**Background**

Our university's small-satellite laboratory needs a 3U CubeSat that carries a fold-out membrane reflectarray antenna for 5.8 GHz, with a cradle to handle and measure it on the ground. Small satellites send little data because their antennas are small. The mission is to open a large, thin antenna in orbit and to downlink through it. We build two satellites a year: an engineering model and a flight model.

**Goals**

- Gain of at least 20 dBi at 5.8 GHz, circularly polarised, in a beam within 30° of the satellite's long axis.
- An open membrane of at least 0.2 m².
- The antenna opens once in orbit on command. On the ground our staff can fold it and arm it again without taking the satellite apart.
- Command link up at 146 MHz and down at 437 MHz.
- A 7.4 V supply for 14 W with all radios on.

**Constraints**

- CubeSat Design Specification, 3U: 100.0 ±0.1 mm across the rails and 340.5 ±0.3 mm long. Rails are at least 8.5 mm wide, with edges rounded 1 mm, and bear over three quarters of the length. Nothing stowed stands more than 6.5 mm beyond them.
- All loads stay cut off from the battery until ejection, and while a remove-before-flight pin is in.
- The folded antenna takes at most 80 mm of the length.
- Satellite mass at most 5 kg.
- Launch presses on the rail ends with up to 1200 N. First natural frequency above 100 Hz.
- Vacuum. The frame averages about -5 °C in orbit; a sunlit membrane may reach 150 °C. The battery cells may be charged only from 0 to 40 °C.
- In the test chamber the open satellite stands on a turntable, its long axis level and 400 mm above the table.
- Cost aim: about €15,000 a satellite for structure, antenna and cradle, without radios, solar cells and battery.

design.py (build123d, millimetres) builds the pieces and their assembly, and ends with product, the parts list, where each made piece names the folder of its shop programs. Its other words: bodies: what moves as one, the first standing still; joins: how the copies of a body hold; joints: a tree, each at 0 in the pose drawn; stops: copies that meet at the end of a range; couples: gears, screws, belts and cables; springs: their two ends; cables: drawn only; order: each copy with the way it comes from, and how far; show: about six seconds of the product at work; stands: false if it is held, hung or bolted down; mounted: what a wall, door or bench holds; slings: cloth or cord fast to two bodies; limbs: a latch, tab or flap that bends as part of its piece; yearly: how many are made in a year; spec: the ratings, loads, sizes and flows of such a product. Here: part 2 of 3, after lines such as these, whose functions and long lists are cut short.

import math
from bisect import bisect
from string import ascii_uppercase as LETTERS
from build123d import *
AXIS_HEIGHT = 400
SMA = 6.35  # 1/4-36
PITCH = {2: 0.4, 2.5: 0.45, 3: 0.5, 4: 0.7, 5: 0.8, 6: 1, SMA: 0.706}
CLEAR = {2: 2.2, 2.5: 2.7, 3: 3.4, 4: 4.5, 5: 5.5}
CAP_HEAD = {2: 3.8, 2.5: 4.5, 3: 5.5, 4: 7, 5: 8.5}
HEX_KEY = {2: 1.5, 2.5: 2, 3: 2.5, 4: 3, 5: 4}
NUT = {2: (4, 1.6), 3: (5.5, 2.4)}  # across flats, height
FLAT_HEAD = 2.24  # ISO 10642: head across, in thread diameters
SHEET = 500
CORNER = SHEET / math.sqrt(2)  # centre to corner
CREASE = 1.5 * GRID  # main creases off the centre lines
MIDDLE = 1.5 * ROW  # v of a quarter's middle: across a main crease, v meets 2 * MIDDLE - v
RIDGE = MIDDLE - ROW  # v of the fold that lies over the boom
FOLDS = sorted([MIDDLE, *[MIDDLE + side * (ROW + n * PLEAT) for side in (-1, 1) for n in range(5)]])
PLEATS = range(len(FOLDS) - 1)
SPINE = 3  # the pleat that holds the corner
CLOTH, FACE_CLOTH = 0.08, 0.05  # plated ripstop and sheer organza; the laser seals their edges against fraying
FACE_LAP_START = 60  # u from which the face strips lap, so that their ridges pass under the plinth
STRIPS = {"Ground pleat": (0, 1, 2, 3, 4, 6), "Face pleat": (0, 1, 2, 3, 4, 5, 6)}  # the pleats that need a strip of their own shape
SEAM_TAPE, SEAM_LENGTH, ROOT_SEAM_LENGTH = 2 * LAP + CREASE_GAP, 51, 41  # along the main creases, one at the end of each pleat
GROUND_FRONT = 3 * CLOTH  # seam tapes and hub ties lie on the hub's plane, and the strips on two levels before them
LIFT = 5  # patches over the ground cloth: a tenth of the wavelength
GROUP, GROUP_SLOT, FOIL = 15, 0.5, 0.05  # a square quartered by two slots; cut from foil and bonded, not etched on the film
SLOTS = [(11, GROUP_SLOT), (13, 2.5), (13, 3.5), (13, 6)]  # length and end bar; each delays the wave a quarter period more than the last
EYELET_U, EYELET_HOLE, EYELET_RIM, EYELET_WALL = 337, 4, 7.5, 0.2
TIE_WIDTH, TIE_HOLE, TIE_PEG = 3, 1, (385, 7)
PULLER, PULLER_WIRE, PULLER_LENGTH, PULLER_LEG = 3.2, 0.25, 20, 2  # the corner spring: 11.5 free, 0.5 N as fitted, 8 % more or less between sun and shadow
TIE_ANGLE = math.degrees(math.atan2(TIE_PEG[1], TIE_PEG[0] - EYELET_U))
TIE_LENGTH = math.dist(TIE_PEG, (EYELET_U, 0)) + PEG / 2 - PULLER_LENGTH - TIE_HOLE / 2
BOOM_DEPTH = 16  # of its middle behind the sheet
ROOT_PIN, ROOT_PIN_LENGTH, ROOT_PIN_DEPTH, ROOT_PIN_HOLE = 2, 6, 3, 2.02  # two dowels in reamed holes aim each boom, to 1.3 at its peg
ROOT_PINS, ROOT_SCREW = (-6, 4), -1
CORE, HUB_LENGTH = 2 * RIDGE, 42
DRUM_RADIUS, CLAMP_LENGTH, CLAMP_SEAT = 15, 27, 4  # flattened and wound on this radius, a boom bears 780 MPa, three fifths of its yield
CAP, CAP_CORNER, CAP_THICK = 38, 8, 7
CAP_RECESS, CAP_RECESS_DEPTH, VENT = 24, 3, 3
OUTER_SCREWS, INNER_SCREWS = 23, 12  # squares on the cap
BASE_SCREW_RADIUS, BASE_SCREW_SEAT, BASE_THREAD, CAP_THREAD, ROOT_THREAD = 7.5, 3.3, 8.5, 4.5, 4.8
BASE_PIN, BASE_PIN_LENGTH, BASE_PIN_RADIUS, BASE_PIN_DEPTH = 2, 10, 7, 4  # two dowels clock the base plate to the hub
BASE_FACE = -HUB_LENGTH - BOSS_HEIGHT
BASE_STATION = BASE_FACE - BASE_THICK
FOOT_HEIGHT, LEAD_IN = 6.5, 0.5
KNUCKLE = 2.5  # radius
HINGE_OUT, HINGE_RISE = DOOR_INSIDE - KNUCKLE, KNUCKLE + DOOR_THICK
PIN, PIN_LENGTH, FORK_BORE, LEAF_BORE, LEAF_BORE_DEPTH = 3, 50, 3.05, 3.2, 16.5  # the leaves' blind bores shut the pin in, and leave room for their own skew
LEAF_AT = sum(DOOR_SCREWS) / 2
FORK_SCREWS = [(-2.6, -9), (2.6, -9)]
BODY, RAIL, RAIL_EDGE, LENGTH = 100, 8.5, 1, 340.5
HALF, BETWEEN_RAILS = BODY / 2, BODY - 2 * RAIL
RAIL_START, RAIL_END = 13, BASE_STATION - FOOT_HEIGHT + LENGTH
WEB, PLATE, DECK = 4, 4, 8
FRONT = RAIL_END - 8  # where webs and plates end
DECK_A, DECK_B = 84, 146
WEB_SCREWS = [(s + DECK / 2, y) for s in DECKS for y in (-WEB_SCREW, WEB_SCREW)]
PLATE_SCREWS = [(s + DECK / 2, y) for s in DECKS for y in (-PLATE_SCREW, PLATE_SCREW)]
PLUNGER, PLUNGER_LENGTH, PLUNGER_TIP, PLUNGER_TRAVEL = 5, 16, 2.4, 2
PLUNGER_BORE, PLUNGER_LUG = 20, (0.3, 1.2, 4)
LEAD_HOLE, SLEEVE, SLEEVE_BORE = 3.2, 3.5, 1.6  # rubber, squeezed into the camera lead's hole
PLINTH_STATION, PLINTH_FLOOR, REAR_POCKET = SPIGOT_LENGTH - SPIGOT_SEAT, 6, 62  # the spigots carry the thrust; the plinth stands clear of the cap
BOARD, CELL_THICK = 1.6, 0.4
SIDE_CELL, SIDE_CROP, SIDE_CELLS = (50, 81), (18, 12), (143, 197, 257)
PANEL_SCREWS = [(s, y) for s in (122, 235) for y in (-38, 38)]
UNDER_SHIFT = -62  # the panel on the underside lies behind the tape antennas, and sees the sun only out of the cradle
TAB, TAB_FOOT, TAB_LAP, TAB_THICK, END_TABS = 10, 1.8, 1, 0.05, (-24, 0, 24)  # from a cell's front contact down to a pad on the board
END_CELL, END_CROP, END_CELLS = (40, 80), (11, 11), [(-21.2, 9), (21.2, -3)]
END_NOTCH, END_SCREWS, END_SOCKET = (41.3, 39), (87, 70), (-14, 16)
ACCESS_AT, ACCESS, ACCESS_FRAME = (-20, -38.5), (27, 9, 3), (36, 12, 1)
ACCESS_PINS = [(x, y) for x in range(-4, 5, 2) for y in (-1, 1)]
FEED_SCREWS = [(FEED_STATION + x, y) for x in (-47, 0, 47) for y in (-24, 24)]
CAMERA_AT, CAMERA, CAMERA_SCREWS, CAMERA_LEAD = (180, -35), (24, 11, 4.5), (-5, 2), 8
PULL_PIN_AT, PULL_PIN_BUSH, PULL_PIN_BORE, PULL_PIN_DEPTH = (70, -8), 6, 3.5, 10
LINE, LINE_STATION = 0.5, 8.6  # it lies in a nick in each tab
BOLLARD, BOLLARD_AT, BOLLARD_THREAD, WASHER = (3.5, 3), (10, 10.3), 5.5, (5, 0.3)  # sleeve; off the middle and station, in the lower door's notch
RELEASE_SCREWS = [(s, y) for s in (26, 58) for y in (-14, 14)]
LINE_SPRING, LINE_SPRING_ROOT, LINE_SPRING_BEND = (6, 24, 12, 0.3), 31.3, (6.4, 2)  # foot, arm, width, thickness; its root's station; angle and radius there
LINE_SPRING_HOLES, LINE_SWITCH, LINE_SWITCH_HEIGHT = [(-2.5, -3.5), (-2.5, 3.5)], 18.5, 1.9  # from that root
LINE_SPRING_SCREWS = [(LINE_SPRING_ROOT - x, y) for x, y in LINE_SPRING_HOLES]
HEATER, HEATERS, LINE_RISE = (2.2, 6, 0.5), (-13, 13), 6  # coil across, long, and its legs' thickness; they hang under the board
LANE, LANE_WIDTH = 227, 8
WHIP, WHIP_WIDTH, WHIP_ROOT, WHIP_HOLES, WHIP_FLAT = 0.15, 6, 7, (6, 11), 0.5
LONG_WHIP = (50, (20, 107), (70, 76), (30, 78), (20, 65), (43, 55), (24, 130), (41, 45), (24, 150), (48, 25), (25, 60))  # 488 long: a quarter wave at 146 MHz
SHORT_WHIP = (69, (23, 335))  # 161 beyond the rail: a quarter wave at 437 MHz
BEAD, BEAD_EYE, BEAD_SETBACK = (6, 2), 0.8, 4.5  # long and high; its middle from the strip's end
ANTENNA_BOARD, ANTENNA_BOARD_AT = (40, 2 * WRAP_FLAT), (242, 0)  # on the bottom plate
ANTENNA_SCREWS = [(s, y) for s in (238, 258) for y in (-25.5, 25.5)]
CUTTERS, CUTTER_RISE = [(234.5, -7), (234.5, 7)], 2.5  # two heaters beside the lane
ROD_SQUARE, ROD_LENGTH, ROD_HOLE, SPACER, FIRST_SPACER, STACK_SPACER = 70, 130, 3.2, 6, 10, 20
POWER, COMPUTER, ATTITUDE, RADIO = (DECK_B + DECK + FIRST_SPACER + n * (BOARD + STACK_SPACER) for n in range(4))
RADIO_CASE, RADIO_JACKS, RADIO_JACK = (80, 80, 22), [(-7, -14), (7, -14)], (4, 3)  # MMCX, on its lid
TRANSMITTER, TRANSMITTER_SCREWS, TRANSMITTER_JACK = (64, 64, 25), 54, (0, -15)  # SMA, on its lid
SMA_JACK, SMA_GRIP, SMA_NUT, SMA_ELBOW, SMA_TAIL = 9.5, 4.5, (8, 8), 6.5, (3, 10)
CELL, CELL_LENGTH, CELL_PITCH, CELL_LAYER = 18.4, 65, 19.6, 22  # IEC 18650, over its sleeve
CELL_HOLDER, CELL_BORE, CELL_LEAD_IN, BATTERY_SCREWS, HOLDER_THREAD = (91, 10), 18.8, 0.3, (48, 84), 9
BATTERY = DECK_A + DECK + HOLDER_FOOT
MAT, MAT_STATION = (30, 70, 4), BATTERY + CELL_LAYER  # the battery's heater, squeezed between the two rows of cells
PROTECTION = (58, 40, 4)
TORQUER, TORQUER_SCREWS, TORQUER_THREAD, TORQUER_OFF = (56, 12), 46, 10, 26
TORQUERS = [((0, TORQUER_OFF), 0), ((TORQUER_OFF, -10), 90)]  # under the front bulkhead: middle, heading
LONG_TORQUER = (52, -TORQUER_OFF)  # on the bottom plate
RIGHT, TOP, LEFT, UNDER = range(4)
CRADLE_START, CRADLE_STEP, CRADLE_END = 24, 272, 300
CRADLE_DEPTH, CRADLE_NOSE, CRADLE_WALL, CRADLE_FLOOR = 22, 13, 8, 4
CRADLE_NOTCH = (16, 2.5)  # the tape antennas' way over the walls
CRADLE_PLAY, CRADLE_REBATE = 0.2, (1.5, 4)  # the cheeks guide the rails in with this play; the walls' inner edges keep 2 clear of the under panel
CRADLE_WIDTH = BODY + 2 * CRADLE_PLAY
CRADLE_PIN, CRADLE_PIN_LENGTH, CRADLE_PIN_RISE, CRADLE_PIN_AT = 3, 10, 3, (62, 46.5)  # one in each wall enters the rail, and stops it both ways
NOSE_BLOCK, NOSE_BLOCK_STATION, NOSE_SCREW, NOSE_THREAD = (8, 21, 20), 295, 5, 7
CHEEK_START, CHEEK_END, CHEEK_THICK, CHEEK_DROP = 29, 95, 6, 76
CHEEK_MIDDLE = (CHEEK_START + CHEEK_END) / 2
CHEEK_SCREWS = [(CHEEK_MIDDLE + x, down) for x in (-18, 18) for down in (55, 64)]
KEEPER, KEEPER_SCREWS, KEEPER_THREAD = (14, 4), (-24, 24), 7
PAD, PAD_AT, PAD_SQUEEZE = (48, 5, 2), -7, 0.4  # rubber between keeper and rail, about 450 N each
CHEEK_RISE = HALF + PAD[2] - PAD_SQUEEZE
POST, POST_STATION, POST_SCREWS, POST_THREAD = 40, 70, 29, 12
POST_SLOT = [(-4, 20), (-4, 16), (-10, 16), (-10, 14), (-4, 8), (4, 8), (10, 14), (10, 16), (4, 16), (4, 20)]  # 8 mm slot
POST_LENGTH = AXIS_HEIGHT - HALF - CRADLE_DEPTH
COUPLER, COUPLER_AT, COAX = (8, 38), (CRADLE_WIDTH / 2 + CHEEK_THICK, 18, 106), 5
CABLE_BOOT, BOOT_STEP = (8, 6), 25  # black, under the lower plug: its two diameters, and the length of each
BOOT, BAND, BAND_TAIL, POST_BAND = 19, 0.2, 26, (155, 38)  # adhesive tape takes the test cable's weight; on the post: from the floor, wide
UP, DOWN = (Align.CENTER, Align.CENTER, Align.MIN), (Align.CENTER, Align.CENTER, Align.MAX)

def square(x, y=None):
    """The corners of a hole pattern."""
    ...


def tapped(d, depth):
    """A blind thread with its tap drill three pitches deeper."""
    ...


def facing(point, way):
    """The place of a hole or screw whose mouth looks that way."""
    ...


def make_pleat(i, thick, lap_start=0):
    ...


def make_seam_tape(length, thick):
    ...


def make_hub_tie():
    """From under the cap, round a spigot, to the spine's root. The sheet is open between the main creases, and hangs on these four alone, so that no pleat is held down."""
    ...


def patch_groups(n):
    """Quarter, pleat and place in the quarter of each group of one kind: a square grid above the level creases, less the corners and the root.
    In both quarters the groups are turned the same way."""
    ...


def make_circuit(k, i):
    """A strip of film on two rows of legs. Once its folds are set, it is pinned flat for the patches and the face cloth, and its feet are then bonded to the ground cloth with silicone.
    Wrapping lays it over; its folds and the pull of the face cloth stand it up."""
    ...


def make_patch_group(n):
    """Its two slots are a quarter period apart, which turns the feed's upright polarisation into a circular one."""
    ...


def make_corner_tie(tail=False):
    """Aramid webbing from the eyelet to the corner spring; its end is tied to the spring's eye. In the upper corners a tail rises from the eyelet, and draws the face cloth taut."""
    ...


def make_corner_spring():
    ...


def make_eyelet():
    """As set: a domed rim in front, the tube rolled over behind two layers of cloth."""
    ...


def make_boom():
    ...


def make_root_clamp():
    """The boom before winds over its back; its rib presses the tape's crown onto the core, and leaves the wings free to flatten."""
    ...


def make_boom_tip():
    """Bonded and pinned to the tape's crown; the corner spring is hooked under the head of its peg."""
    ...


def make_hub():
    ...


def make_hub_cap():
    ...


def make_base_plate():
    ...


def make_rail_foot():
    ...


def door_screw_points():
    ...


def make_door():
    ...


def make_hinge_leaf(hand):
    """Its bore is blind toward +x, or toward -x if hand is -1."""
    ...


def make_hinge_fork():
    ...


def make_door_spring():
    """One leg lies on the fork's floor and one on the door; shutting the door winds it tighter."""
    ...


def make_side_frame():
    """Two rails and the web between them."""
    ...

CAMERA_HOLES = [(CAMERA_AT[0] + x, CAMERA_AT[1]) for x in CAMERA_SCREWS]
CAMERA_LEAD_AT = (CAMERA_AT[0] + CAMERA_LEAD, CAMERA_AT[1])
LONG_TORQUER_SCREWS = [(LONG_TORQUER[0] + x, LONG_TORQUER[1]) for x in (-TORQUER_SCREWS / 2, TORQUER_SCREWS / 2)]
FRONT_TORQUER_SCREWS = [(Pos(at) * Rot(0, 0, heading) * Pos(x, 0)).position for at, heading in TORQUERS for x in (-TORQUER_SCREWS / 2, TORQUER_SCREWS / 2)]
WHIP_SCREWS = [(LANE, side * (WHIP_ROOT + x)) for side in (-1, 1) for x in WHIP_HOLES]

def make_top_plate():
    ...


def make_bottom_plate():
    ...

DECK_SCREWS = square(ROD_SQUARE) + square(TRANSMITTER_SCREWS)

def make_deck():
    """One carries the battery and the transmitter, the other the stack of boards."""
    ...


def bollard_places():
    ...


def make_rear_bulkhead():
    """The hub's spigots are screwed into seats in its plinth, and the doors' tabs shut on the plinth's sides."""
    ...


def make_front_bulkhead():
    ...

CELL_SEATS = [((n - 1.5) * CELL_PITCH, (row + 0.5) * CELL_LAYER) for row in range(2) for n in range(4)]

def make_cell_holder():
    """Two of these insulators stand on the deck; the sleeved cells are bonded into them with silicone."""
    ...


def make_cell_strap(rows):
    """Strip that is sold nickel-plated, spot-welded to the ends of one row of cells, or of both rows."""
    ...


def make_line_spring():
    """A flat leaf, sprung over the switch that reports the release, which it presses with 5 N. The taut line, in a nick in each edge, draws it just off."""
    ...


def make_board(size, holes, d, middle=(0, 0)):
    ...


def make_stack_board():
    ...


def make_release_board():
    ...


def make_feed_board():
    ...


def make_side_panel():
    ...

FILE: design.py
def make_antenna_board():
    return make_board(ANTENNA_BOARD, ANTENNA_SCREWS + WHIP_SCREWS, CLEAR[2], ANTENNA_BOARD_AT)


def side_tab_places(station):
    """On a side cell's two cropped corners; x looks away from the cell."""
    (x, y), (a, b) = (SIDE_CELL[0] / 2, SIDE_CELL[1] / 2), SIDE_CROP
    return [Pos(station - x + a / 2, side * (y - b / 2), BOARD) * Rot(0, 0, side * math.degrees(math.atan2(a, -b))) for side in (-1, 1)]


def end_tab_places(x, y):
    """Along an end cell's straight edge."""
    return [Pos(x + END_CELL[0] / 2, y + along, BOARD) for along in END_TABS]


def make_end_panel():
    with BuildPart() as panel:
        with BuildSketch():
            Rectangle(BODY, BODY)
            with Locations(*square(*[2 * notch + 20 for notch in END_NOTCH])):
                RectangleRounded(20, 20, 0.6, mode=Mode.SUBTRACT)
            with Locations(*square(*END_SCREWS)):
                Circle(CLEAR[2] / 2, mode=Mode.SUBTRACT)
        extrude(amount=BOARD)
    return panel.part


# ---------------------------------------------------------------- tape antennas

def round_curl(radius, angle):
    """From where a curl starts to so many degrees round it, on the strip's outer face."""
    return Pos(0, 0, radius + WHIP) * Rot(0, -angle, 0) * Pos(0, 0, -radius - WHIP)


def curl_places(straight, *curls):
    """Where each curl starts; x runs along the strip, z to its hollow side."""
    places = [Pos(straight, 0, 0)]
    for curl in curls[:-1]:
        places.append(places[-1] * round_curl(*curl) * Pos(WHIP_FLAT, 0, 0))
    return places


def make_whip(straight, *curls):
    """A straight spring strip, here curled toward +z as it is tied up on the ground."""
    with BuildPart() as whip:
        Box(straight, WHIP_WIDTH, WHIP, align=(Align.MIN, Align.CENTER, Align.MIN))
        with Locations(*[(x, 0, WHIP) for x in WHIP_HOLES]):
            Hole(CLEAR[2] / 2, 2 * WHIP)
        for place, (radius, angle) in zip(curl_places(straight, *curls), curls):
            with BuildSketch(Plane(place * Plane.YZ.location)):
                Rectangle(WHIP_WIDTH, WHIP, align=(Align.CENTER, Align.MIN))
            revolve(axis=Axis((place * Pos(0, 0, radius + WHIP)).position, (0, -1, 0)), revolution_arc=angle)
            with Locations(place * round_curl(radius, angle)):
                Box(WHIP_FLAT, WHIP_WIDTH, WHIP, align=(Align.MIN, Align.CENTER, Align.MIN))
    return whip.part


def bead_place(straight, *curls):
    radius, angle = curls[-1]
    return curl_places(straight, *curls)[-1] * round_curl(radius, angle - math.degrees(BEAD_SETBACK / radius)) * Pos(0, 0, WHIP)


def make_whip_bead(radius):
    """Bonded inside the strip's end; the tie, or for launch the wrapping line, passes through its eye."""
    length, high = BEAD
    with BuildPart() as bead:
        with BuildSketch(Plane.XZ):
            Rectangle(length, high, align=(Align.CENTER, Align.MIN))
            with Locations((0, radius)):
                Circle(radius, mode=Mode.INTERSECT)
            with Locations((0, high / 2)):
                Circle(BEAD_EYE / 2, mode=Mode.SUBTRACT)
        extrude(amount=WHIP_WIDTH / 2, both=True)
    return bead.part


# ---------------------------------------------------------------- cradle and post

def cheek_screw_places():
    return [facing((s, way * CRADLE_WIDTH / 2, down - HALF), (0, way, 0)) for s, down in CHEEK_SCREWS for way in (-1, 1)]


NOSE_SCREWS = [(NOSE_BLOCK_STATION, y) for y in (-NOSE_SCREW, NOSE_SCREW)]
CRADLE_PINS = [(CRADLE_PIN_AT[0], side * CRADLE_PIN_AT[1]) for side in (-1, 1)]
TROUGH = BODY - 2 * CRADLE_WALL


def make_cradle():
    """The lower rails lie on its walls; z points down from them."""
    with BuildPart() as cradle:
        with BuildSketch(Plane.YZ.offset(CRADLE_START)):
            Rectangle(CRADLE_WIDTH, CRADLE_DEPTH, align=(Align.CENTER, Align.MIN))
            Rectangle(TROUGH, CRADLE_DEPTH - CRADLE_FLOOR, align=(Align.CENTER, Align.MIN), mode=Mode.SUBTRACT)
            Rectangle(TROUGH + 2 * CRADLE_REBATE[0], CRADLE_REBATE[1], align=(Align.CENTER, Align.MIN), mode=Mode.SUBTRACT)
        extrude(amount=CRADLE_END - CRADLE_START)
        with Locations((CRADLE_STEP, 0)):
            Box(BODY, CRADLE_WIDTH, CRADLE_DEPTH - CRADLE_NOSE, align=(Align.MIN, Align.CENTER, Align.MIN), mode=Mode.SUBTRACT)
        with Locations((LANE, 0)):
            Box(CRADLE_NOTCH[0], CRADLE_WIDTH, CRADLE_NOTCH[1], align=UP, mode=Mode.SUBTRACT)
        with Locations(*CRADLE_PINS):
            Hole(CRADLE_PIN / 2, CRADLE_PIN_LENGTH - CRADLE_PIN_RISE + 0.5)
            Hole(CRADLE_PIN / 2 - 0.1, CRADLE_PIN_LENGTH - CRADLE_PIN_RISE + 1.5)
        with Locations(*NOSE_SCREWS):
            Hole(CLEAR[4] / 2)
        with Locations((POST_STATION, 0)), Locations(*square(POST_SCREWS)):
            Hole(CLEAR[5] / 2)
        with Locations(*cheek_screw_places()):
            Hole(4 / 2, CRADLE_WALL + 1)
    return cradle.part


def make_nose_block():
    """Stands on the cradle's floor, and fends knocks off the end panel. The pins keep the satellite from reaching it."""
    with BuildPart() as block:
        Box(*NOSE_BLOCK, align=DOWN)
        with Locations((0, -NOSE_SCREW), (0, NOSE_SCREW)):
            tapped(4, NOSE_THREAD)
    return block.part


def cheek_outline():
    with BuildSketch() as sketch:
        with Locations((CHEEK_MIDDLE, -CHEEK_RISE)):
            Rectangle(CHEEK_END - CHEEK_START, CHEEK_RISE + CHEEK_DROP, align=(Align.CENTER, Align.MIN))
    return sketch.sketch


def keeper_screw_places():
    return [facing((CHEEK_MIDDLE + x, -CHEEK_RISE, CHEEK_THICK / 2), (0, -1, 0)) for x in KEEPER_SCREWS]


def make_cheek():
    """y points down from the satellite's axis."""
    with BuildPart() as cheek:
        extrude(cheek_outline(), CHEEK_THICK)
        with Locations(*CHEEK_SCREWS):
            Hole(CLEAR[4] / 2)
        with Locations(*keeper_screw_places()):
            tapped(3, KEEPER_THREAD)
    return cheek.part


def make_keeper():
    """Reaches from a cheek's top over the upper rail."""
    width, thick = KEEPER
    with BuildPart() as keeper:
        with BuildSketch():
            with Locations((0, CHEEK_THICK / 2 + 1)):
                RectangleRounded(CHEEK_END - CHEEK_START, width, 1, align=(Align.CENTER, Align.MAX))
            with Locations(*[(x, 0) for x in KEEPER_SCREWS]):
                Circle(CLEAR[3] / 2, mode=Mode.SUBTRACT)
        extrude(amount=thick)
    return keeper.part


def make_keeper_pad():
    with BuildPart() as pad:
        with BuildSketch():
            RectangleRounded(*PAD[:2], 1)
        extrude(amount=PAD[2])
    return pad.part


def post_outline():
    side = [(-POST / 2, POST / 2), *POST_SLOT]
    return [p for turn in (1, -1j, -1, 1j) for x, y in side for p in [((complex(x, y) * turn).real, (complex(x, y) * turn).imag)]][::-1]


def post_screw_places():
    return [end * Pos(p) for end in (Pos(0, 0, POST_LENGTH), Rot(180, 0, 0)) for p in square(POST_SCREWS)]


def make_post():
    """Carries the cradle on one end, and is bolted to the test chamber's turntable by the other."""
    with BuildPart() as post:
        with BuildSketch():
            Polygon(*post_outline(), align=None)
        extrude(amount=POST_LENGTH)
        with Locations(*post_screw_places()):
            tapped(5, POST_THREAD)
    return post.part


# ---------------------------------------------------------------- bought

def make_cap_screw(d, length):
    with BuildPart() as screw:
        Cylinder(CAP_HEAD[d] / 2, d, align=UP)
        chamfer(screw.edges().sort_by(Axis.Z)[-1], d / 10)
        Cylinder(d / 2, length, align=DOWN)
        with BuildSketch(Plane.XY.offset(d)):
            RegularPolygon(HEX_KEY[d] / 2, 6, major_radius=False)
        extrude(amount=-0.55 * d, mode=Mode.SUBTRACT)
    return screw.part


def make_flat_screw(d, length):
    with BuildPart() as screw:
        Cone(d / 2, FLAT_HEAD * d / 2, (FLAT_HEAD - 1) * d / 2, align=DOWN)
        Cylinder(d / 2, length, align=DOWN)
        with BuildSketch():
            RegularPolygon(d / 3, 6, major_radius=False)
        extrude(amount=-0.44 * d, mode=Mode.SUBTRACT)
    return screw.part


def make_nut(d):
    with BuildPart() as nut:
        with BuildSketch():
            RegularPolygon(NUT[d][0] / 2, 6, major_radius=False)
            Circle(d / 2, mode=Mode.SUBTRACT)
        extrude(amount=NUT[d][1])
    return nut.part


def make_round(d, length, bore=0, align=UP):
    """A pin, rod or spacer."""
    with BuildPart() as piece:
        Cylinder(d / 2, length, align=align)
        chamfer(piece.edges().filter_by(GeomType.CIRCLE), 0.2 if bore else d / 10)
        if bore:
            Hole(bore / 2)
    return piece.part


def make_washer():
    with BuildPart() as washer:
        Cylinder(WASHER[0] / 2, WASHER[1], align=UP)
        Hole(CLEAR[2] / 2)
    return washer.part


def make_cell():
    with BuildPart() as cell:
        Cylinder(CELL / 2, CELL_LENGTH - 1.2, align=UP)
        chamfer(cell.edges().filter_by(GeomType.CIRCLE), 0.4)
        Cylinder(6.6 / 2, CELL_LENGTH, align=UP)
    return cell.part


def make_solar_cell(size, crop):
    (x, y), (a, b) = (size[0] / 2, size[1] / 2), crop
    with BuildPart() as cell:
        with BuildSketch():
            Polygon((x, -y), (x, y), (a - x, y), (-x, y - b), (-x, b - y), (a - x, -y), align=None)
        extrude(amount=CELL_THICK)
    return cell.part


def make_cell_tab():
    """It comes welded to a cell's front contact, and is soldered to the board beside it."""
    top = CELL_THICK + TAB_THICK
    with BuildPart() as tab:
        with BuildSketch(Plane.XZ):
            Polygon((0, 0), (TAB_FOOT, 0), (TAB_FOOT, TAB_THICK), (TAB_THICK, TAB_THICK), (TAB_THICK, top), (-TAB_LAP, top), (-TAB_LAP, CELL_THICK), (0, CELL_THICK), align=None)
        extrude(amount=TAB / 2, both=True)
    return tab.part


def make_case(size, screws, jacks, jack):
    """A radio in its milled case, with the seam of its lid and its coaxial jacks."""
    with BuildPart() as case:
        with BuildSketch():
            RectangleRounded(*size[:2], 3)
        extrude(amount=size[2])
        with BuildSketch(Plane.XY.offset(size[2] - 2.5)):
            Rectangle(*size[:2])
            RectangleRounded(size[0] - 1, size[1] - 1, 2.5, mode=Mode.SUBTRACT)
        extrude(amount=0.5, mode=Mode.SUBTRACT)
        with Locations(*square(screws)):
            Hole(CLEAR[3] / 2)
        with Locations(*[(*p, size[2]) for p in jacks]):
            Cylinder(jack[0] / 2, jack[1], align=UP)
    return case.part


def make_elbow_plug():
    """A right-angle SMA plug; z = 0 is the jack's end, and the cable leaves toward -y."""
    (flats, nut), (tail, reach) = SMA_NUT, SMA_TAIL
    with BuildPart() as plug:
        with BuildSketch(Plane.XY.offset(-SMA_GRIP)):
            RegularPolygon(flats / 2, 6, major_radius=False)
        extrude(amount=nut)
        Cylinder(SMA / 2, SMA_GRIP, align=DOWN, mode=Mode.SUBTRACT)
        with Locations((0, 0, nut - SMA_GRIP + SMA_ELBOW / 2)):
            Box(SMA_ELBOW, SMA_ELBOW, SMA_ELBOW)
            Cylinder(tail / 2, reach, rotation=(90, 0, 0), align=UP)
    return plug.part


def make_protection():
    with BuildPart() as module:
        Box(*PROTECTION[:2], BOARD, align=UP)
        Box(PROTECTION[0], PROTECTION[1] - 4, PROTECTION[2], align=UP)
    return module.part


def make_battery_heater():
    """Its thermostat feels the cells."""
    with BuildPart() as mat:
        with BuildSketch():
            RectangleRounded(*MAT[:2], 2)
        extrude(amount=MAT[2] / 2, both=True)
    return mat.part


def make_heater(rise):
    """A close coil of resistance wire round the line, on two legs."""
    d, length, leg = HEATER
    with BuildPart() as heater:
        with BuildSketch(Plane.YZ):
            with Locations((0, rise)):
                Circle(d / 2)
                Circle(d / 2 - leg, mode=Mode.SUBTRACT)
        extrude(amount=(length + leg) / 2, both=True)
        with GridLocations(length, 1, 2, 1):
            Cylinder(leg / 2, rise - d / 2 + leg / 2, align=UP)
            Box(3 * leg, 4 * leg, leg / 2, align=UP)
    return heater.part


def make_torquer():
    """A wound rod between two tapped feet."""
    length, size = TORQUER
    with BuildPart() as torquer:
        with Locations((0, 0, size / 2)):
            Cylinder(size / 2 - 0.5, length, rotation=(0, 90, 0))
        with GridLocations(TORQUER_SCREWS, 1, 2, 1):
            Box(length - TORQUER_SCREWS, size, size, align=UP)
            Hole(3 / 2, TORQUER_THREAD)
    return torquer.part


def make_camera():
    """It looks back along the body at the sheet."""
    length, width, high = CAMERA
    with BuildPart() as camera:
        Box(length, width, high, align=UP)
        fillet(camera.edges().filter_by(Axis.Z), 2)
        with Locations(facing((-length / 2, 0, high / 2), (-1, 0, 0))):
            Cylinder(2, 1.5, align=UP)
        with Locations(*[(x, 0, high) for x in CAMERA_SCREWS]):
            CounterBoreHole(CLEAR[2] / 2, 2.1, 1.5)
    return camera.part


def make_plunger_barrel(lugs=0):
    with BuildPart() as barrel:
        Cylinder(PLUNGER / 2, PLUNGER_LENGTH, align=DOWN)
        Hole(PLUNGER_TIP / 2 + 0.05, 4 + PLUNGER_TRAVEL)
        if lugs:
            with Locations((0, 0, -PLUNGER_LENGTH)), PolarLocations(0.6, lugs):
                Box(*PLUNGER_LUG, align=DOWN)
    return barrel.part


def make_plunger_tip():
    with BuildPart() as tip:
        with Locations((0, 0, PLUNGER_TRAVEL)):
            Cylinder(PLUNGER_TIP / 2, 4 + PLUNGER_TRAVEL, align=DOWN)
        fillet(tip.edges().sort_by(Axis.Z)[-1], 0.8)
    return tip.part


def make_pull_pin_socket():
    with BuildPart() as socket:
        Cylinder(PULL_PIN_BUSH / 2, PLATE, align=UP)
        Cylinder(8 / 2, 12, align=DOWN)
        with Locations((0, 0, PLATE)):
            Hole(PULL_PIN_BORE / 2, PULL_PIN_DEPTH + 1)
    return socket.part


def make_pull_pin():
    """Its head has a cross hole for the streamer."""
    with BuildPart() as pin:
        Cylinder(PULL_PIN_BORE / 2 - 0.05, PULL_PIN_DEPTH, align=DOWN)
        chamfer(pin.edges().sort_by(Axis.Z)[0], LEAD_IN)
        Cylinder(PULL_PIN_BUSH / 2 - 0.5, 4, align=UP)
        with Locations(facing((0, 0, 2), (1, 0, 0))):
            Hole(1.5 / 2)
    return pin.part


def make_access_frame():
    with BuildPart() as frame:
        with BuildSketch():
            RectangleRounded(*ACCESS_FRAME[:2], 1.5)
            SlotOverall(*ACCESS[:2], mode=Mode.SUBTRACT)
        extrude(amount=ACCESS_FRAME[2])
    return frame.part


def make_access_socket():
    with BuildPart() as socket:
        with BuildSketch():
            SlotOverall(*ACCESS[:2])
        extrude(amount=ACCESS[2])
        with Locations((0, 0, ACCESS[2])):
            with Locations(*ACCESS_PINS):
                Hole(0.4, 2)
            with GridLocations(18, 1, 2, 1):
                Hole(1, 2)
    return socket.part


def make_coupler():
    """Two SMA plugs and the adapter between them (1/4-36)."""
    d, length = COUPLER
    with BuildPart() as coupler:
        Cylinder(SMA / 2, length, align=DOWN)
        for z in (-6, -17, -28):
            with BuildSketch(Plane.XY.offset(z)):
                RegularPolygon(d / 2, 6, major_radius=False, rotation=30)
            extrude(amount=-6)
        with Locations((0, 0, -length)):
            Cylinder(d / 2, BOOT, align=DOWN)
    return coupler.part


def make_cable_boot():
    with BuildPart() as boot:
        for n, d in enumerate(CABLE_BOOT, 1):
            Cylinder(d / 2, n * BOOT_STEP, align=DOWN)
        Hole(COAX / 2 + 0.05)
    return boot.part


def make_boot_band():
    """Round the thin end of the boot."""
    radius = CABLE_BOOT[1] / 2 + 0.02
    with BuildPart() as band:
        Cylinder(radius + BAND, BOOT_STEP, align=DOWN)
        Hole(radius)
    return band.part


def make_coupler_band():
    """Round the lower plug's boot, with its tail stuck to the cheek."""
    radius = COUPLER[0] / 2 + 0.02
    with BuildPart() as band:
        with BuildSketch():
            Circle(radius + BAND)
            Rectangle(BAND, BAND_TAIL, align=Align.MIN)
            Circle(radius, mode=Mode.SUBTRACT)
        extrude(amount=-BOOT)
    return band.part


def make_post_band():
    """Round the post and the test cable."""
    a, over = POST / 2, POST / 2 + COAX + 0.5
    with BuildPart() as band:
        with BuildSketch():
            inside = Polygon((a, -a), (over, -1.5), (over, 1.5), (a, a), (-a, a), (-a, -a), align=None)
            offset(amount=BAND)
            add(inside, mode=Mode.SUBTRACT)
        extrude(amount=POST_BAND[1])
    return band.part


# ---------------------------------------------------------------- places

SAT = Location((0, 0, AXIS_HEIGHT), (90, 0, 0))  # x right, y up, z the station
TURN = [SAT * Rot(0, 0, 90 * k) for k in range(4)]
QUARTER = [turn * Rot(0, 0, 45) for turn in TURN]  # upper right, upper left, lower left, lower right
BOOM = [quarter * Pos(0, RIDGE, -BOOM_DEPTH) * Rot(-90, 0, 0) for quarter in QUARTER]
TIE = [quarter * Pos(EYELET_U, 0, GROUND_FRONT - CLOTH) * Rot(0, 0, TIE_ANGLE) for quarter in QUARTER]
HINGE = [turn * Pos(0, HINGE_OUT, BASE_FACE + HINGE_RISE) for turn in TURN]
FACE = [turn * Plane((HALF, 0, 0), x_dir=(0, 0, 1), z_dir=(1, 0, 0)).location for turn in TURN]
PANEL = [FACE[RIGHT], FACE[LEFT], FACE[UNDER] * Pos(UNDER_SHIFT, 0)]
CHEEK = [FACE[RIGHT] * Pos(0, 0, CRADLE_PLAY), FACE[LEFT] * Pos(2 * CHEEK_MIDDLE, 0, CRADLE_PLAY) * Rot(0, 0, 180)]
KEEP = [cheek * Pos(CHEEK_MIDDLE, -CHEEK_RISE, CHEEK_THICK / 2) * Rot(90, 0, 0) for cheek in CHEEK]
WHIPS = [FACE[UNDER] * Pos(LANE, side * WHIP_ROOT, BOARD) * Rot(0, 0, side * 90) for side in (-1, 1)]
BEADS = [place * bead_place(*sizes) for place, sizes in zip(WHIPS, (LONG_WHIP, SHORT_WHIP))]
RAIL_TIPS = [SAT * Pos(x, y, RAIL_END) for x, y in square(BODY - RAIL)]
CELLS = [SAT * Pos(0, y, BATTERY + z) * Rot(0, 90 if z < CELL_LAYER else -90, 0) * Pos(0, 0, -CELL_LENGTH / 2) for y, z in CELL_SEATS]
LINE_SPRING_PLACE = FACE[TOP] * Pos(LINE_SPRING_ROOT, 0) * Rot(0, 180, 0)
BOLLARDS = [SAT * Pos(0, 0, RAIL_START) * place for place in bollard_places()]
OVER = Rot(180, 0, 0)
ELBOW = SAT * Pos(0, 0, DECK_A) * OVER * Pos(*TRANSMITTER_JACK, TRANSMITTER[2] + SMA_JACK)
BOOT_PLACE = SAT * Pos(COUPLER_AT) * Rot(-90, 0, 0) * Pos(0, 0, -COUPLER[1] - BOOT)
UPPER = (0, 1)  # the quarters that carry circuits
CIRCUITS = [(k, i) for k in UPPER for i in PLEATS]
SEAMS = PLEATS[-SPINE - 1:]  # the pleats that end on the main crease after their quarter
FACE_BACK = GROUND_FRONT + LIFT + FOIL


def twins(name, n):
    """A quarter is the same when turned about its middle, so a strip of one side serves on the other too."""
    return [n] if PLEATS[-1] - n in STRIPS[name] else [n, PLEATS[-1] - n]


def level(i):
    """Strips lie behind and before their neighbours in turn."""
    return (i - SPINE) % 2


def layer(name, n, quarters, back, thick):
    turned = Pos(CORNER, 2 * MIDDLE) * Rot(0, 0, 180)
    return [QUARTER[k] * Pos(0, 0, back + thick * level(i)) * (Pos() if i == n else turned) for k in quarters for i in twins(name, n)]

def ground_places(n):
    return layer("Ground pleat", n, range(4), CLOTH, CLOTH)


def face_places(n):
    return layer("Face pleat", n, UPPER, FACE_BACK, FACE_CLOTH)


def patch_places(n):
    return [QUARTER[k] * Pos(0, 0, GROUND_FRONT + LIFT) * place for k, _, place in patch_groups(n)]


def seam_place(k, i, z=0):
    """On the main crease after quarter k, at the end of its pleat i."""
    start, end = (min(max(v * math.sqrt(2) - CREASE, CREASE), SHEET / 2) for v in FOLDS[i:i + 2])
    return TURN[k] * Pos(-CREASE, (start + end) / 2, z)


if __name__ == "__main__":
    pleat, face_pleat = {n: make_pleat(n, CLOTH) for n in STRIPS["Ground pleat"]}, {n: make_pleat(n, FACE_CLOTH, FACE_LAP_START) for n in STRIPS["Face pleat"]}
    circuit, film = [make_circuit(k, i) for k, i in CIRCUITS], [quarter * Pos(0, 0, GROUND_FRONT) for quarter in QUARTER]
    seam_tape, root_tape, face_tape = make_seam_tape(SEAM_LENGTH, CLOTH), make_seam_tape(ROOT_SEAM_LENGTH, CLOTH), make_seam_tape(ROOT_SEAM_LENGTH, FACE_CLOTH)
    patch_group, hub_tie, corner_tie, upper_tie = [make_patch_group(n) for n in range(len(SLOTS))], make_hub_tie(), make_corner_tie(), make_corner_tie(tail=True)
    corner_spring, eyelet, boom, root_clamp, boom_tip = make_corner_spring(), make_eyelet(), make_boom(), make_root_clamp(), make_boom_tip()
    rail_foot, door, left_leaf, right_leaf, hinge_fork, door_spring = make_rail_foot(), make_door(), make_hinge_leaf(-1), make_hinge_leaf(1), make_hinge_fork(), make_door_spring()
    side_frame, deck, cell_holder, cell_strap, stack_board, side_panel = make_side_frame(), make_deck(), make_cell_holder(), make_cell_strap(1), make_stack_board(), make_side_panel()
    cheek, keeper, cell, torquer, switch, plunger = make_cheek(), make_keeper(), make_cell(), make_torquer(), make_plunger_barrel(lugs=2), make_plunger_tip()
    side_cell, end_cell, cell_tab = make_solar_cell(SIDE_CELL, SIDE_CROP), make_solar_cell(END_CELL, END_CROP), make_cell_tab()
    hinge_pin, base_pin, rod = make_round(PIN, PIN_LENGTH), make_round(BASE_PIN, BASE_PIN_LENGTH), make_round(3, ROD_LENGTH, align=DOWN)
    root_pin, cradle_pin, keeper_pad = make_round(ROOT_PIN, ROOT_PIN_LENGTH), make_round(CRADLE_PIN, CRADLE_PIN_LENGTH), make_keeper_pad()
    bollard, washer = make_round(*BOLLARD, CLEAR[2]), make_washer()
    heater, low_heater = make_heater(LINE_RISE), make_heater(CUTTER_RISE)
    short_spacer, spacer, nut2, nut3 = make_round(SPACER, FIRST_SPACER, ROD_HOLE), make_round(SPACER, STACK_SPACER, ROD_HOLE), make_nut(2), make_nut(3)
    cap = {size: make_cap_screw(*size) for size in ((2, 4), (2, 5), (2, 6), (2, 8), (2.5, 8), (3, 8), (3, 10), (3, 12), (3, 16), (3, 30), (4, 10), (4, 12), (5, 12))}
    flat = {size: make_flat_screw(*size) for size in ((2, 5), (3, 10), (3, 16))}
    assembly = Compound(children=[
        *[p * pleat[0] for p in ground_places(0)],  # Ground pleat A
        *[p * pleat[1] for p in ground_places(1)],  # Ground pleat B
        *[p * pleat[2] for p in ground_places(2)],  # Ground pleat C
        *[p * pleat[3] for p in ground_places(3)],  # Ground pleat D
        *[p * pleat[4] for p in ground_places(4)],  # Ground pleat E
        *[p * pleat[6] for p in ground_places(6)],  # Ground pleat F
        film[0] * circuit[0],  # Circuit film A-1
        film[0] * circuit[1],  # Circuit film B-1
        film[0] * circuit[2],  # Circuit film C-1
        film[0] * circuit[3],  # Circuit film D-1
        film[0] * circuit[4],  # Circuit film E-1
        film[0] * circuit[5],  # Circuit film F-1
        film[0] * circuit[6],  # Circuit film G-1
        film[0] * circuit[7],  # Circuit film H-1
        film[0] * circuit[8],  # Circuit film I-1
        film[0] * circuit[9],  # Circuit film J-1
        film[1] * circuit[10],  # Circuit film K-1
        film[1] * circuit[11],  # Circuit film L-1
        film[1] * circuit[12],  # Circuit film M-1
        film[1] * circuit[13],  # Circuit film N-1
        film[1] * circuit[14],  # Circuit film O-1
        film[1] * circuit[15],  # Circuit film P-1
        film[1] * circuit[16],  # Circuit film Q-1
        film[1] * circuit[17],  # Circuit film R-1
        film[1] * circuit[18],  # Circuit film S-1
        film[1] * circuit[19],  # Circuit film T-1
        *[p * patch_group[0] for p in patch_places(0)],  # Patch group A
        *[p * patch_group[1] for p in patch_places(1)],  # Patch group B
        *[p * patch_group[2] for p in patch_places(2)],  # Patch group C
        *[p * patch_group[3] for p in patch_places(3)],  # Patch group D
        *[p * face_pleat[0] for p in face_places(0)],  # Face pleat A
        *[p * face_pleat[1] for p in face_places(1)],  # Face pleat B
        *[p * face_pleat[2] for p in face_places(2)],  # Face pleat C
        *[p * face_pleat[3] for p in face_places(3)],  # Face pleat D
        *[p * face_pleat[4] for p in face_places(4)],  # Face pleat E
        *[p * face_pleat[5] for p in face_places(5)],  # Face pleat F
        *[p * face_pleat[6] for p in face_places(6)],  # Face pleat G
        *[seam_place(k, SEAMS[0]) * root_tape for k in range(4)],  # Root seam tape
        *[seam_place(k, i) * seam_tape for k in range(4) for i in SEAMS[1:]],  # Seam tape
        *[seam_place(0, i, FACE_BACK + 2 * FACE_CLOTH) * face_tape for i in SEAMS],  # Face seam tape
        *[quarter * hub_tie for quarter in QUARTER],  # Hub tie
        *[p * upper_tie for p in TIE[:2]],  # Upper corner tie
        *[p * corner_tie for p in TIE[2:]],  # Corner tie
        *[p * Pos(TIE_LENGTH + TIE_HOLE / 2 + PULLER_LENGTH / 2, 0, CLOTH / 2) * corner_spring for p in TIE],  # Corner spring
        *[quarter * Pos(EYELET_U, 0, GROUND_FRONT) * eyelet for quarter in QUARTER],  # Eyelet
        *[p * boom for p in BOOM],  # Boom
        *[p * boom_tip for p in BOOM],  # Boom tip
        *[p * root_clamp for p in BOOM],  # Root clamp
        *[p * Pos(ROOT_SCREW, 0, CLAMP_SEAT) * cap[2, 8] for p in BOOM],  # Root screw
        *[p * Pos(x, 0, -ROOT_PIN_DEPTH) * root_pin for p in BOOM for x in ROOT_PINS],  # Root dowel
        QUARTER[0] * make_hub(),  # Hub-1
        SAT * Pos(0, 0, CLOTH) * make_hub_cap(),  # Hub cap-1
        *[SAT * Pos(x, y, CLOTH + CAP_THICK - CAP_RECESS_DEPTH) * cap[2.5, 8] for x, y in square(INNER_SCREWS)],  # Cap screw
        *[SAT * Pos(x, y, PLINTH_STATION + PLINTH_FLOOR) * cap[3, 12] for x, y in square(OUTER_SCREWS)],  # Hub screw
        SAT * Pos(0, 0, BASE_STATION) * make_base_plate(),  # Base plate-1
        *[turn * Pos(BASE_SCREW_RADIUS, 0, BASE_STATION + BASE_SCREW_SEAT) * OVER * cap[3, 12] for turn in TURN],  # Base screw
        *[quarter * Pos(BASE_PIN_RADIUS, 0, BASE_PIN_DEPTH - HUB_LENGTH - BASE_PIN_LENGTH) * base_pin for quarter in QUARTER[::2]],  # Base dowel
        *[SAT * Pos(x, y, BASE_STATION - FOOT_HEIGHT) * rail_foot for x, y in square(BODY - RAIL)],  # Rail foot
        *[SAT * Pos(x, y, BASE_FACE) * cap[3, 8] for x, y in square(BODY - RAIL)],  # Foot screw
        *[p * hinge_fork for p in HINGE],  # Hinge fork
        *[p * Pos(x, y, -KNUCKLE) * cap[2, 5] for p in HINGE for x, y in FORK_SCREWS],  # Fork screw
        *[p * Pos(0, 0, -HINGE_RISE) * door for p in HINGE],  # Door
        *[p * Pos(-LEAF_AT, 0) * left_leaf for p in HINGE],  # Left hinge leaf
        *[p * Pos(LEAF_AT, 0) * right_leaf for p in HINGE],  # Right hinge leaf
        *[p * Pos(x, y, -HINGE_RISE) * OVER * flat[2, 5] for p in HINGE for x, y in door_screw_points()],  # Door screw
        *[p * door_spring for p in HINGE],  # Door spring
        *[p * Pos(-PIN_LENGTH / 2, 0) * Rot(0, 90, 0) * hinge_pin for p in HINGE],  # Hinge pin
        SAT * Pos(0, 0, RAIL_START) * make_rear_bulkhead(),  # Rear bulkhead-1
        *[p * bollard for p in BOLLARDS],  # Bollard
        *[p * Pos(0, 0, BOLLARD[1]) * washer for p in BOLLARDS],  # Bollard washer
        *[p * Pos(0, 0, BOLLARD[1] + WASHER[1]) * cap[2, 8] for p in BOLLARDS],  # Bollard screw
        *[SAT * Pos(0, 0, s) * deck for s in (DECK_A, DECK_B)],  # Deck
        SAT * Pos(0, 0, FRONT - DECK) * make_front_bulkhead(),  # Front bulkhead-1
        *[FACE[k] * side_frame for k in (RIGHT, LEFT)],  # Side frame
        FACE[TOP] * make_top_plate(),  # Top plate-1
        FACE[UNDER] * make_bottom_plate(),  # Bottom plate-1
        *[FACE[k] * Pos(p) * flat[3, 10] for k in (RIGHT, LEFT) for p in WEB_SCREWS],  # Frame screw
        *[FACE[k] * Pos(p) * flat[3, 10] for k in (TOP, UNDER) for p in PLATE_SCREWS],  # Plate screw
        FACE[TOP] * make_release_board(),  # Release board-1
        *[FACE[TOP] * Pos(LINE_STATION, y) * Rot(0, 0, 90) * OVER * heater for y in HEATERS],  # Heater
        LINE_SPRING_PLACE * make_line_spring(),  # Line spring-1
        *[LINE_SPRING_PLACE * Pos(*p, LINE_SPRING[3]) * cap[2, 4] for p in LINE_SPRING_HOLES],  # Spring screw
        *[FACE[TOP] * Pos(*p, BOARD) * nut2 for p in LINE_SPRING_SCREWS],  # Spring nut
        *[FACE[TOP] * Pos(*p, BOARD) * cap[2, 5] for p in RELEASE_SCREWS],  # Release screw
        SAT * Pos(0, 0, DECK_A) * OVER * make_case(TRANSMITTER, TRANSMITTER_SCREWS, [TRANSMITTER_JACK], (SMA, SMA_JACK)),  # Transmitter-1
        ELBOW * make_elbow_plug(),  # Transmitter plug-1
        *[SAT * Pos(x, y, DECK_A - TRANSMITTER[2]) * OVER * cap[3, 30] for x, y in square(TRANSMITTER_SCREWS)],  # Transmitter screw
        *[p * cell for p in CELLS],  # Cell
        *[SAT * Plane((x - CELL_HOLDER[1] / 2, 0, BATTERY), x_dir=(0, 1, 0), z_dir=(1, 0, 0)).location * cell_holder for x in (-BATTERY_SCREWS[0] / 2, BATTERY_SCREWS[0] / 2)],  # Cell holder
        *[SAT * Pos(x, y, DECK_A) * OVER * cap[3, 16] for x, y in square(*BATTERY_SCREWS)],  # Battery screw
        *[SAT * Pos(CELL_LENGTH / 2, 0, BATTERY + (n + 0.5) * CELL_LAYER) * Rot(0, 90, 90) * cell_strap for n in range(2)],  # Cell strap
        SAT * Pos(-CELL_LENGTH / 2, 0, BATTERY + CELL_LAYER) * Rot(0, -90, 90) * make_cell_strap(2),  # Bridge strap-1
        SAT * Pos(0, 0, BATTERY + 2 * CELL_LAYER) * make_protection(),  # Battery protection-1
        SAT * Pos(0, 0, MAT_STATION) * make_battery_heater(),  # Battery heater-1
        *[SAT * Pos(x, y, FRONT - 1) * rod for x, y in square(ROD_SQUARE)],  # Stack rod
        *[SAT * Pos(x, y, DECK_B + DECK) * short_spacer for x, y in square(ROD_SQUARE)],  # Short spacer
        *[SAT * Pos(x, y, s + BOARD) * spacer for s in (POWER, COMPUTER, ATTITUDE) for x, y in square(ROD_SQUARE)],  # Spacer
        SAT * Pos(0, 0, POWER) * stack_board,  # Power board-1
        SAT * Pos(0, 0, COMPUTER) * stack_board,  # Computer board-1
        SAT * Pos(0, 0, ATTITUDE) * stack_board,  # Attitude board-1
        SAT * Pos(0, 0, RADIO) * make_case(RADIO_CASE, ROD_SQUARE, RADIO_JACKS, RADIO_JACK),  # Command radio-1
        *[SAT * Pos(x, y, RADIO + RADIO_CASE[2]) * nut3 for x, y in square(ROD_SQUARE)],  # Stack nut
        *[SAT * Pos(*at, FRONT - DECK) * Rot(0, 0, heading) * OVER * torquer for at, heading in TORQUERS],  # Torquer
        FACE[UNDER] * Pos(*LONG_TORQUER, -PLATE) * OVER * torquer,  # Torquer-3
        *[SAT * Pos(p.X, p.Y, FRONT) * flat[3, 16] for p in FRONT_TORQUER_SCREWS],  # Torquer screw
        *[FACE[UNDER] * Pos(p) * flat[3, 10] for p in LONG_TORQUER_SCREWS],  # Long torquer screw
        *[p * switch for p in RAIL_TIPS[1:]],  # Separation switch
        *[p * plunger for p in RAIL_TIPS[1:]],  # Switch plunger
        RAIL_TIPS[0] * make_plunger_barrel(),  # Separation spring-1
        RAIL_TIPS[0] * plunger,  # Spring plunger-1
        FACE[TOP] * Pos(*PULL_PIN_AT, -PLATE) * make_pull_pin_socket(),  # Pull pin socket-1
        FACE[TOP] * Pos(PULL_PIN_AT) * make_pull_pin(),  # Pull pin-1
        FACE[TOP] * Pos(*CAMERA_LEAD_AT, -PLATE) * make_round(SLEEVE, PLATE, SLEEVE_BORE),  # Camera sleeve-1
        FACE[TOP] * make_feed_board(),  # Feed board-1
        *[FACE[TOP] * Pos(*p, BOARD) * cap[2, 4] for p in FEED_SCREWS],  # Feed screw
        FACE[TOP] * Pos(CAMERA_AT) * make_camera(),  # Camera-1
        *[FACE[TOP] * Pos(*p, CAMERA[2] - 1.5) * cap[2, 6] for p in CAMERA_HOLES],  # Camera screw
        *[p * side_panel for p in PANEL],  # Side panel
        *[p * Pos(s, 0, BOARD) * side_cell for p in PANEL[:2] for s in SIDE_CELLS],  # Side solar cell
        *[PANEL[2] * Pos(s, 0, BOARD) * side_cell for s in SIDE_CELLS],  # Side solar cell
        *[p * place * cell_tab for p in PANEL for s in SIDE_CELLS for place in side_tab_places(s)],  # Side cell tab
        *[p * Pos(*hole, BOARD) * cap[2, 5] for p in PANEL for hole in PANEL_SCREWS],  # Panel screw
        SAT * Pos(0, 0, FRONT) * make_end_panel(),  # End panel-1
        *[SAT * Pos(x, y, FRONT + BOARD) * end_cell for x, y in END_CELLS],  # End solar cell
        *[SAT * Pos(0, 0, FRONT) * place * cell_tab for middle in END_CELLS for place in end_tab_places(*middle)],  # End cell tab
        *[SAT * Pos(x, y, FRONT + BOARD) * cap[2, 6] for x, y in square(*END_SCREWS)],  # End screw
        SAT * Pos(*ACCESS_AT, FRONT + BOARD) * make_access_socket(),  # Access socket-1
        SAT * Pos(*ACCESS_AT, FRONT + BOARD) * make_access_frame(),  # Access frame-1
        FACE[UNDER] * make_antenna_board(),  # Antenna board-1
        *[FACE[UNDER] * Pos(*p, BOARD) * cap[2, 5] for p in ANTENNA_SCREWS],  # Antenna screw
        *[FACE[UNDER] * Pos(*p, BOARD) * Rot(0, 0, 90) * low_heater for p in CUTTERS],  # Tape heater
        WHIPS[0] * make_whip(*LONG_WHIP),  # Long tape antenna-1
        WHIPS[1] * make_whip(*SHORT_WHIP),  # Short tape antenna-1
        BEADS[0] * make_whip_bead(LONG_WHIP[-1][0]),  # Long tape bead-1
        BEADS[1] * make_whip_bead(SHORT_WHIP[-1][0]),  # Short tape bead-1
        *[FACE[UNDER] * Pos(*p, BOARD + WHIP) * cap[2, 4] for p in WHIP_SCREWS],  # Tape screw
        *[FACE[UNDER] * Pos(p) * OVER * nut2 for p in WHIP_SCREWS],  # Tape nut
        FACE[UNDER] * make_cradle(),  # Cradle-1
        *[FACE[UNDER] * Pos(*p, -CRADLE_PIN_RISE) * cradle_pin for p in CRADLE_PINS],  # Cradle pin
        FACE[UNDER] * Pos(NOSE_BLOCK_STATION, 0, CRADLE_DEPTH - CRADLE_FLOOR) * make_nose_block(),  # Nose block-1
        *[FACE[UNDER] * Pos(*p, CRADLE_DEPTH) * cap[4, 10] for p in NOSE_SCREWS],  # Nose screw
        *[p * cheek for p in CHEEK],  # Cheek
        *[p * Pos(*hole, CHEEK_THICK) * cap[4, 12] for p in CHEEK for hole in CHEEK_SCREWS],  # Cheek screw
        *[p * keeper for p in KEEP],  # Keeper
        *[p * Pos(0, PAD_AT, -PAD[2]) * keeper_pad for p in KEEP],  # Keeper pad
        *[p * Pos(x, 0, KEEPER[1]) * cap[3, 10] for p in KEEP for x in KEEPER_SCREWS],  # Keeper screw
        Pos(0, -POST_STATION, 0) * make_post(),  # Post-1
        *[Pos(x, y - POST_STATION, POST_LENGTH + CRADLE_FLOOR) * cap[5, 12] for x, y in square(POST_SCREWS)],  # Post screw
        SAT * Pos(COUPLER_AT) * Rot(-90, 0, 0) * make_coupler(),  # Coax coupler-1
        SAT * Pos(COUPLER_AT) * Rot(-90, 0, 0) * Pos(0, 0, -COUPLER[1]) * make_coupler_band(),  # Coupler tape-1
        BOOT_PLACE * make_cable_boot(),  # Cable boot-1
        BOOT_PLACE * Pos(0, 0, -BOOT_STEP) * make_boot_band(),  # Boot tape-1
        Pos(0, -POST_STATION, POST_BAND[0]) * make_post_band(),  # Post tape-1
    ])


# ---------------------------------------------------------------- how it goes together and moves

def at(frame, *point):
    return list((frame * Pos(*point)).position)


def way(frame, *vector):
    return list((frame * Pos(*vector)).position - frame.position)


def some(name, *numbers):
    """Copies by their numbers; one number gives all up to it."""
    return [f"{name}-{n}" for n in range(numbers[0] if len(numbers) > 1 else 1, numbers[-1] + 1)]


def cloth(name, k, i):
    """The copy that serves as strip i of quarter k."""
    n = i if i in STRIPS[name] else PLEATS[-1] - i
    return f"{name} {LETTERS[STRIPS[name].index(n)]}-{k * len(twins(name, n)) + twins(name, n).index(i) + 1}"


def film_copy(k, i):
    return f"Circuit film {LETTERS[CIRCUITS.index((k, i))]}-1"


def made(folder, material, finish, **more):
    return {"folder": folder, "material": material, "finish": finish, **more}


def bought(name, material, finish, grams, *threads):
    piece = {"bought": name, "material": material, "finish": finish, "grams": grams}
    return piece | ({"threads": [{"male": male, "d": d, "pitch": PITCH[d], "from": a, "to": b} for male, d, a, b in threads]} if threads else {})


def screws(size, *names, finish="stainless steel"):
    return {name: {"bought": size, "finish": finish} for name in names}


ALLOY, SOFT_ALLOY, SHEET_ALLOY = "aluminium 7075-T6", "aluminium 6061-T6", "aluminium 5052-H32"
SPRING_STEEL, BOOM_STEEL = "stainless spring steel 301", "stainless steel 420"
GROUND, CREASE_GREY, AMBER, GOLD = "#a48e74 fabric", "#6e655b fabric", "#b9781c plastic", "#c49a3c anodised"
BARREL_THREAD = (True, PLUNGER, [0, 0, 0], [0, 0, -PLUNGER_LENGTH])
SWITCH, PUSHER = "plunger switch M5 x 16, normally closed, 24 V 20 mA, with solder lugs", "spring plunger M5 x 16, 4 N, CubeSat separation spring"
PULL_PIN = "remove-before-flight switch 3.5 with its pin, M6 bush, two poles, closed when the pin is out, 24 V 1 A"
SIDE_SOLAR, END_SOLAR = (f"triple-junction solar cell {w} x {h} with cover glass, bypass diode and front tabs, 2.4 V {amps} A" for (w, h), amps in ((SIDE_CELL, 0.63), (END_CELL, 0.5)))
pieces = {
    **{f"Ground pleat {c}": made(f"pleat_{c.lower()}", "fabric", GROUND) for c in "ABCDEF"},  # cut, like its tapes, from cloth that is sold plated with copper and nickel
    **{f"Face pleat {c}": made(f"face_pleat_{c.lower()}", "fabric", "clear") for c in "ABCDEFG"},  # sheer and insulating
    **{f"Circuit film {c}": made(f"circuit_film_{c.lower()}", "polyimide", "#ab9a68 plastic", flexible=True) for c in LETTERS[:len(CIRCUITS)]},
    **{f"Patch group {c}": made(f"patch_group_{c.lower()}", "copper", "copper", flexible=True) for c in LETTERS[:len(SLOTS)]},
    "Seam tape": made("seam_tape", "fabric", CREASE_GREY),
    "Root seam tape": made("root_seam_tape", "fabric", CREASE_GREY),
    "Face seam tape": made("face_seam_tape", "fabric", "clear"),
    "Hub tie": made("hub_tie", "fabric", "#d8cca4 fabric"),
    "Upper corner tie": made("upper_corner_tie", "fabric", "#d8cca4 fabric"),
    "Corner tie": made("corner_tie", "fabric", "#d8cca4 fabric"),
    "Corner spring": bought("extension spring 0.25 x 3.2 x 11.5, 24 coils, 0.058 N/mm, stainless", "stainless steel", "stainless steel", 0.1) | {"flexible": True},
    "Eyelet": bought("eyelet 4 mm, rim 7.5, brass", "brass", "brass", 0.16),
    "Boom": made("boom", BOOM_STEEL, "blackened steel", flexible=True),
    "Boom tip": made("boom_tip", "PA12", "#8c8c88 plastic"),
    "Root clamp": made("root_clamp", "PA12", "black plastic"),
    "Hub": made("hub", SOFT_ALLOY, "aluminium"),
    "Hub cap": made("hub_cap", "acetal (POM)", "white plastic"),
    "Root dowel": {"bought": f"ISO2338 {ROOT_PIN}x{ROOT_PIN_LENGTH}", "finish": "stainless steel"},
    "Base plate": made("base_plate", ALLOY, "anodised aluminium"),
    "Base dowel": {"bought": f"ISO2338 {BASE_PIN}x{BASE_PIN_LENGTH}", "finish": "stainless steel"},
    "Rail foot": made("rail_foot", ALLOY, "anodised aluminium"),
    "Door": made("door", SHEET_ALLOY, "anodised aluminium"),  # all faces that must part or slide in vacuum are anodised, so that they can't cold-weld
    "Left hinge leaf": made("left_hinge_leaf", ALLOY, "anodised aluminium"),
    "Right hinge leaf": made("right_hinge_leaf", ALLOY, "anodised aluminium"),
    "Hinge fork": made("hinge_fork", ALLOY, "anodised aluminium"),
    "Door spring": made("door_spring", SPRING_STEEL, "stainless steel", flexible=True),
    "Hinge pin": {"bought": f"ISO2338 {PIN}x{PIN_LENGTH}", "finish": "stainless steel"},
    "Rear bulkhead": made("rear_bulkhead", ALLOY, "anodised aluminium"),
    "Deck": made("deck", ALLOY, "aluminium", threads=[{"male": False, "d": 3, "pitch": PITCH[3], "from": [x, y, 0], "to": [x, y, DECK]} for x, y in DECK_SCREWS]),
    "Front bulkhead": made("front_bulkhead", ALLOY, "aluminium"),
    "Side frame": made("side_frame", SOFT_ALLOY, "anodised aluminium"),
    "Top plate": made("top_plate", SOFT_ALLOY, GOLD),
    "Bottom plate": made("bottom_plate", SOFT_ALLOY, GOLD),
    "Release board": made("release_board", "FR4", AMBER),
    "Power board": made("power_board", "FR4", "green plastic"),
    "Computer board": made("computer_board", "FR4", "green plastic"),
    "Attitude board": made("attitude_board", "FR4", "green plastic"),
    "Feed board": made("feed_board", "FR4", "#4f8f45 plastic"),
    "Side panel": made("side_panel", "FR4", AMBER),
    "End panel": made("end_panel", "FR4", AMBER),
    "Cell holder": made("cell_holder", "phenolic laminate", "#6e4422 plastic"),
    "Cell strap": made("cell_strap", "steel DC01", "nickel", flexible=True),
    "Bridge strap": made("bridge_strap", "steel DC01", "nickel", flexible=True),
    "Line spring": made("line_spring", SPRING_STEEL, "stainless steel", flexible=True),
    "Bollard": bought(f"brass round spacer M2 x {BOLLARD[1]}, plain, outside {BOLLARD[0]}", "brass", "brass", 0.14),
    "Antenna board": made("antenna_board", "FR4", AMBER),
    "Long tape antenna": made("long_tape_antenna", "phosphor bronze", "phosphor bronze", flexible=True),
    "Short tape antenna": made("short_tape_antenna", "phosphor bronze", "phosphor bronze", flexible=True),
    "Long tape bead": made("long_tape_bead", "resin", "yellow plastic"),
    "Short tape bead": made("short_tape_bead", "resin", "#d8cca4 plastic"),
    "Access frame": made("access_frame", "resin", "#d98a1e plastic"),
    "Cradle": made("cradle", SOFT_ALLOY, "aluminium"),
    "Cradle pin": {"bought": f"ISO2338 {CRADLE_PIN}x{CRADLE_PIN_LENGTH}", "finish": "stainless steel"},
    "Nose block": made("nose_block", SOFT_ALLOY, "aluminium"),
    "Cheek": made("cheek", SOFT_ALLOY, "aluminium"),
    "Keeper": made("keeper", SOFT_ALLOY, "aluminium"),
    "Keeper pad": made("keeper_pad", "rubber EPDM", "black rubber"),
    "Post": made("post", "aluminium 6063-T6", "anodised aluminium"),
    "Cell": bought("lithium-ion cell 18650, 3.7 V 3.3 Ah, in an insulating sleeve, with an insulating ring round its plus", "steel DC01", "#3f8f5f plastic", 47),
    **{name: bought(f"nichrome line cutter coil with tinned feet, {rise} high, 10 ohm, 7.4 V 5.5 W for 3 s", "nickel silver", "nickel", 0.1)
       for name, rise in (("Heater", LINE_RISE), ("Tape heater", CUTTER_RISE))},
    "Battery protection": bought("2S lithium-ion protection module 7.4 V 5 A, with balancer and thermistor", "FR4", "#20407a plastic", 14),
    "Battery heater": bought(f"silicone heater mat {MAT[0]} x {MAT[1]} x {MAT[2]}, 12 V 3 W, with thermostat (on at 3 C, off at 8 C) and thermal fuse", "silicone", "#b5482a rubber", 12),
    "Transmitter": bought("5.8 GHz transmitter, 7.4 V 9 W, 2 W out, SMA, in aluminium case", "aluminium", GOLD, 220,
                          (True, SMA, [*TRANSMITTER_JACK, TRANSMITTER[2] + SMA_JACK], [*TRANSMITTER_JACK, TRANSMITTER[2] + 2])),
    "Transmitter plug": bought("right-angle SMA plug, crimp", "brass", "gold", 4, (False, SMA, [0, 0, -SMA_GRIP], [0, 0, 0])),

    "Command radio": bought("VHF receiver and UHF transmitter, 5 V 3 W, MMCX, in aluminium case", "aluminium", "aluminium", 280),
    "Torquer": bought("magnetic torquer rod 0.2 A m2, 5 V 0.4 W", "copper", "copper", 38, *[(False, 3, [x, 0, 0], [x, 0, TORQUER_THREAD]) for x in (-TORQUER_SCREWS / 2, TORQUER_SCREWS / 2)]),
    "Camera": bought("serial camera module, side looking, 3.3 V 0.3 W", "aluminium", "black plastic", 3),
    "Side solar cell": bought(SIDE_SOLAR, "glass", "#8d8177 paint", 5),
    "End solar cell": bought(END_SOLAR, "glass", "#08080c paint", 3.6),
    "Side cell tab": bought(SIDE_SOLAR, "copper", "silver", 0.014) | {"flexible": True},
    "End cell tab": bought(END_SOLAR, "copper", "silver", 0.014) | {"flexible": True},
    "Access socket": bought("10-way umbilical socket, oval, surface mount", "PBT", "black plastic", 2),
    "Pull pin socket": bought(PULL_PIN, "brass", "nickel", 4, (True, PULL_PIN_BUSH, [0, 0, 0], [0, 0, PLATE])),
    "Pull pin": bought(PULL_PIN, "brass", "nickel", 1.3),
    "Separation switch": bought(SWITCH, "stainless steel", "stainless steel", 2, BARREL_THREAD),
    "Switch plunger": bought(SWITCH, "PBT", "#e04a20 plastic", 0.1),
    "Separation spring": bought(PUSHER, "stainless steel", "stainless steel", 1.8, BARREL_THREAD),
    "Spring plunger": bought(PUSHER, "stainless steel", "stainless steel", 0.2),
    "Camera sleeve": bought(f"rubber bush {SLEEVE} x {SLEEVE_BORE}, {PLATE} long", "rubber FKM", "black rubber", 0.04),
    "Coax coupler": bought("SMA in-line adapter with two cable plugs", "stainless steel", "stainless steel", 14),
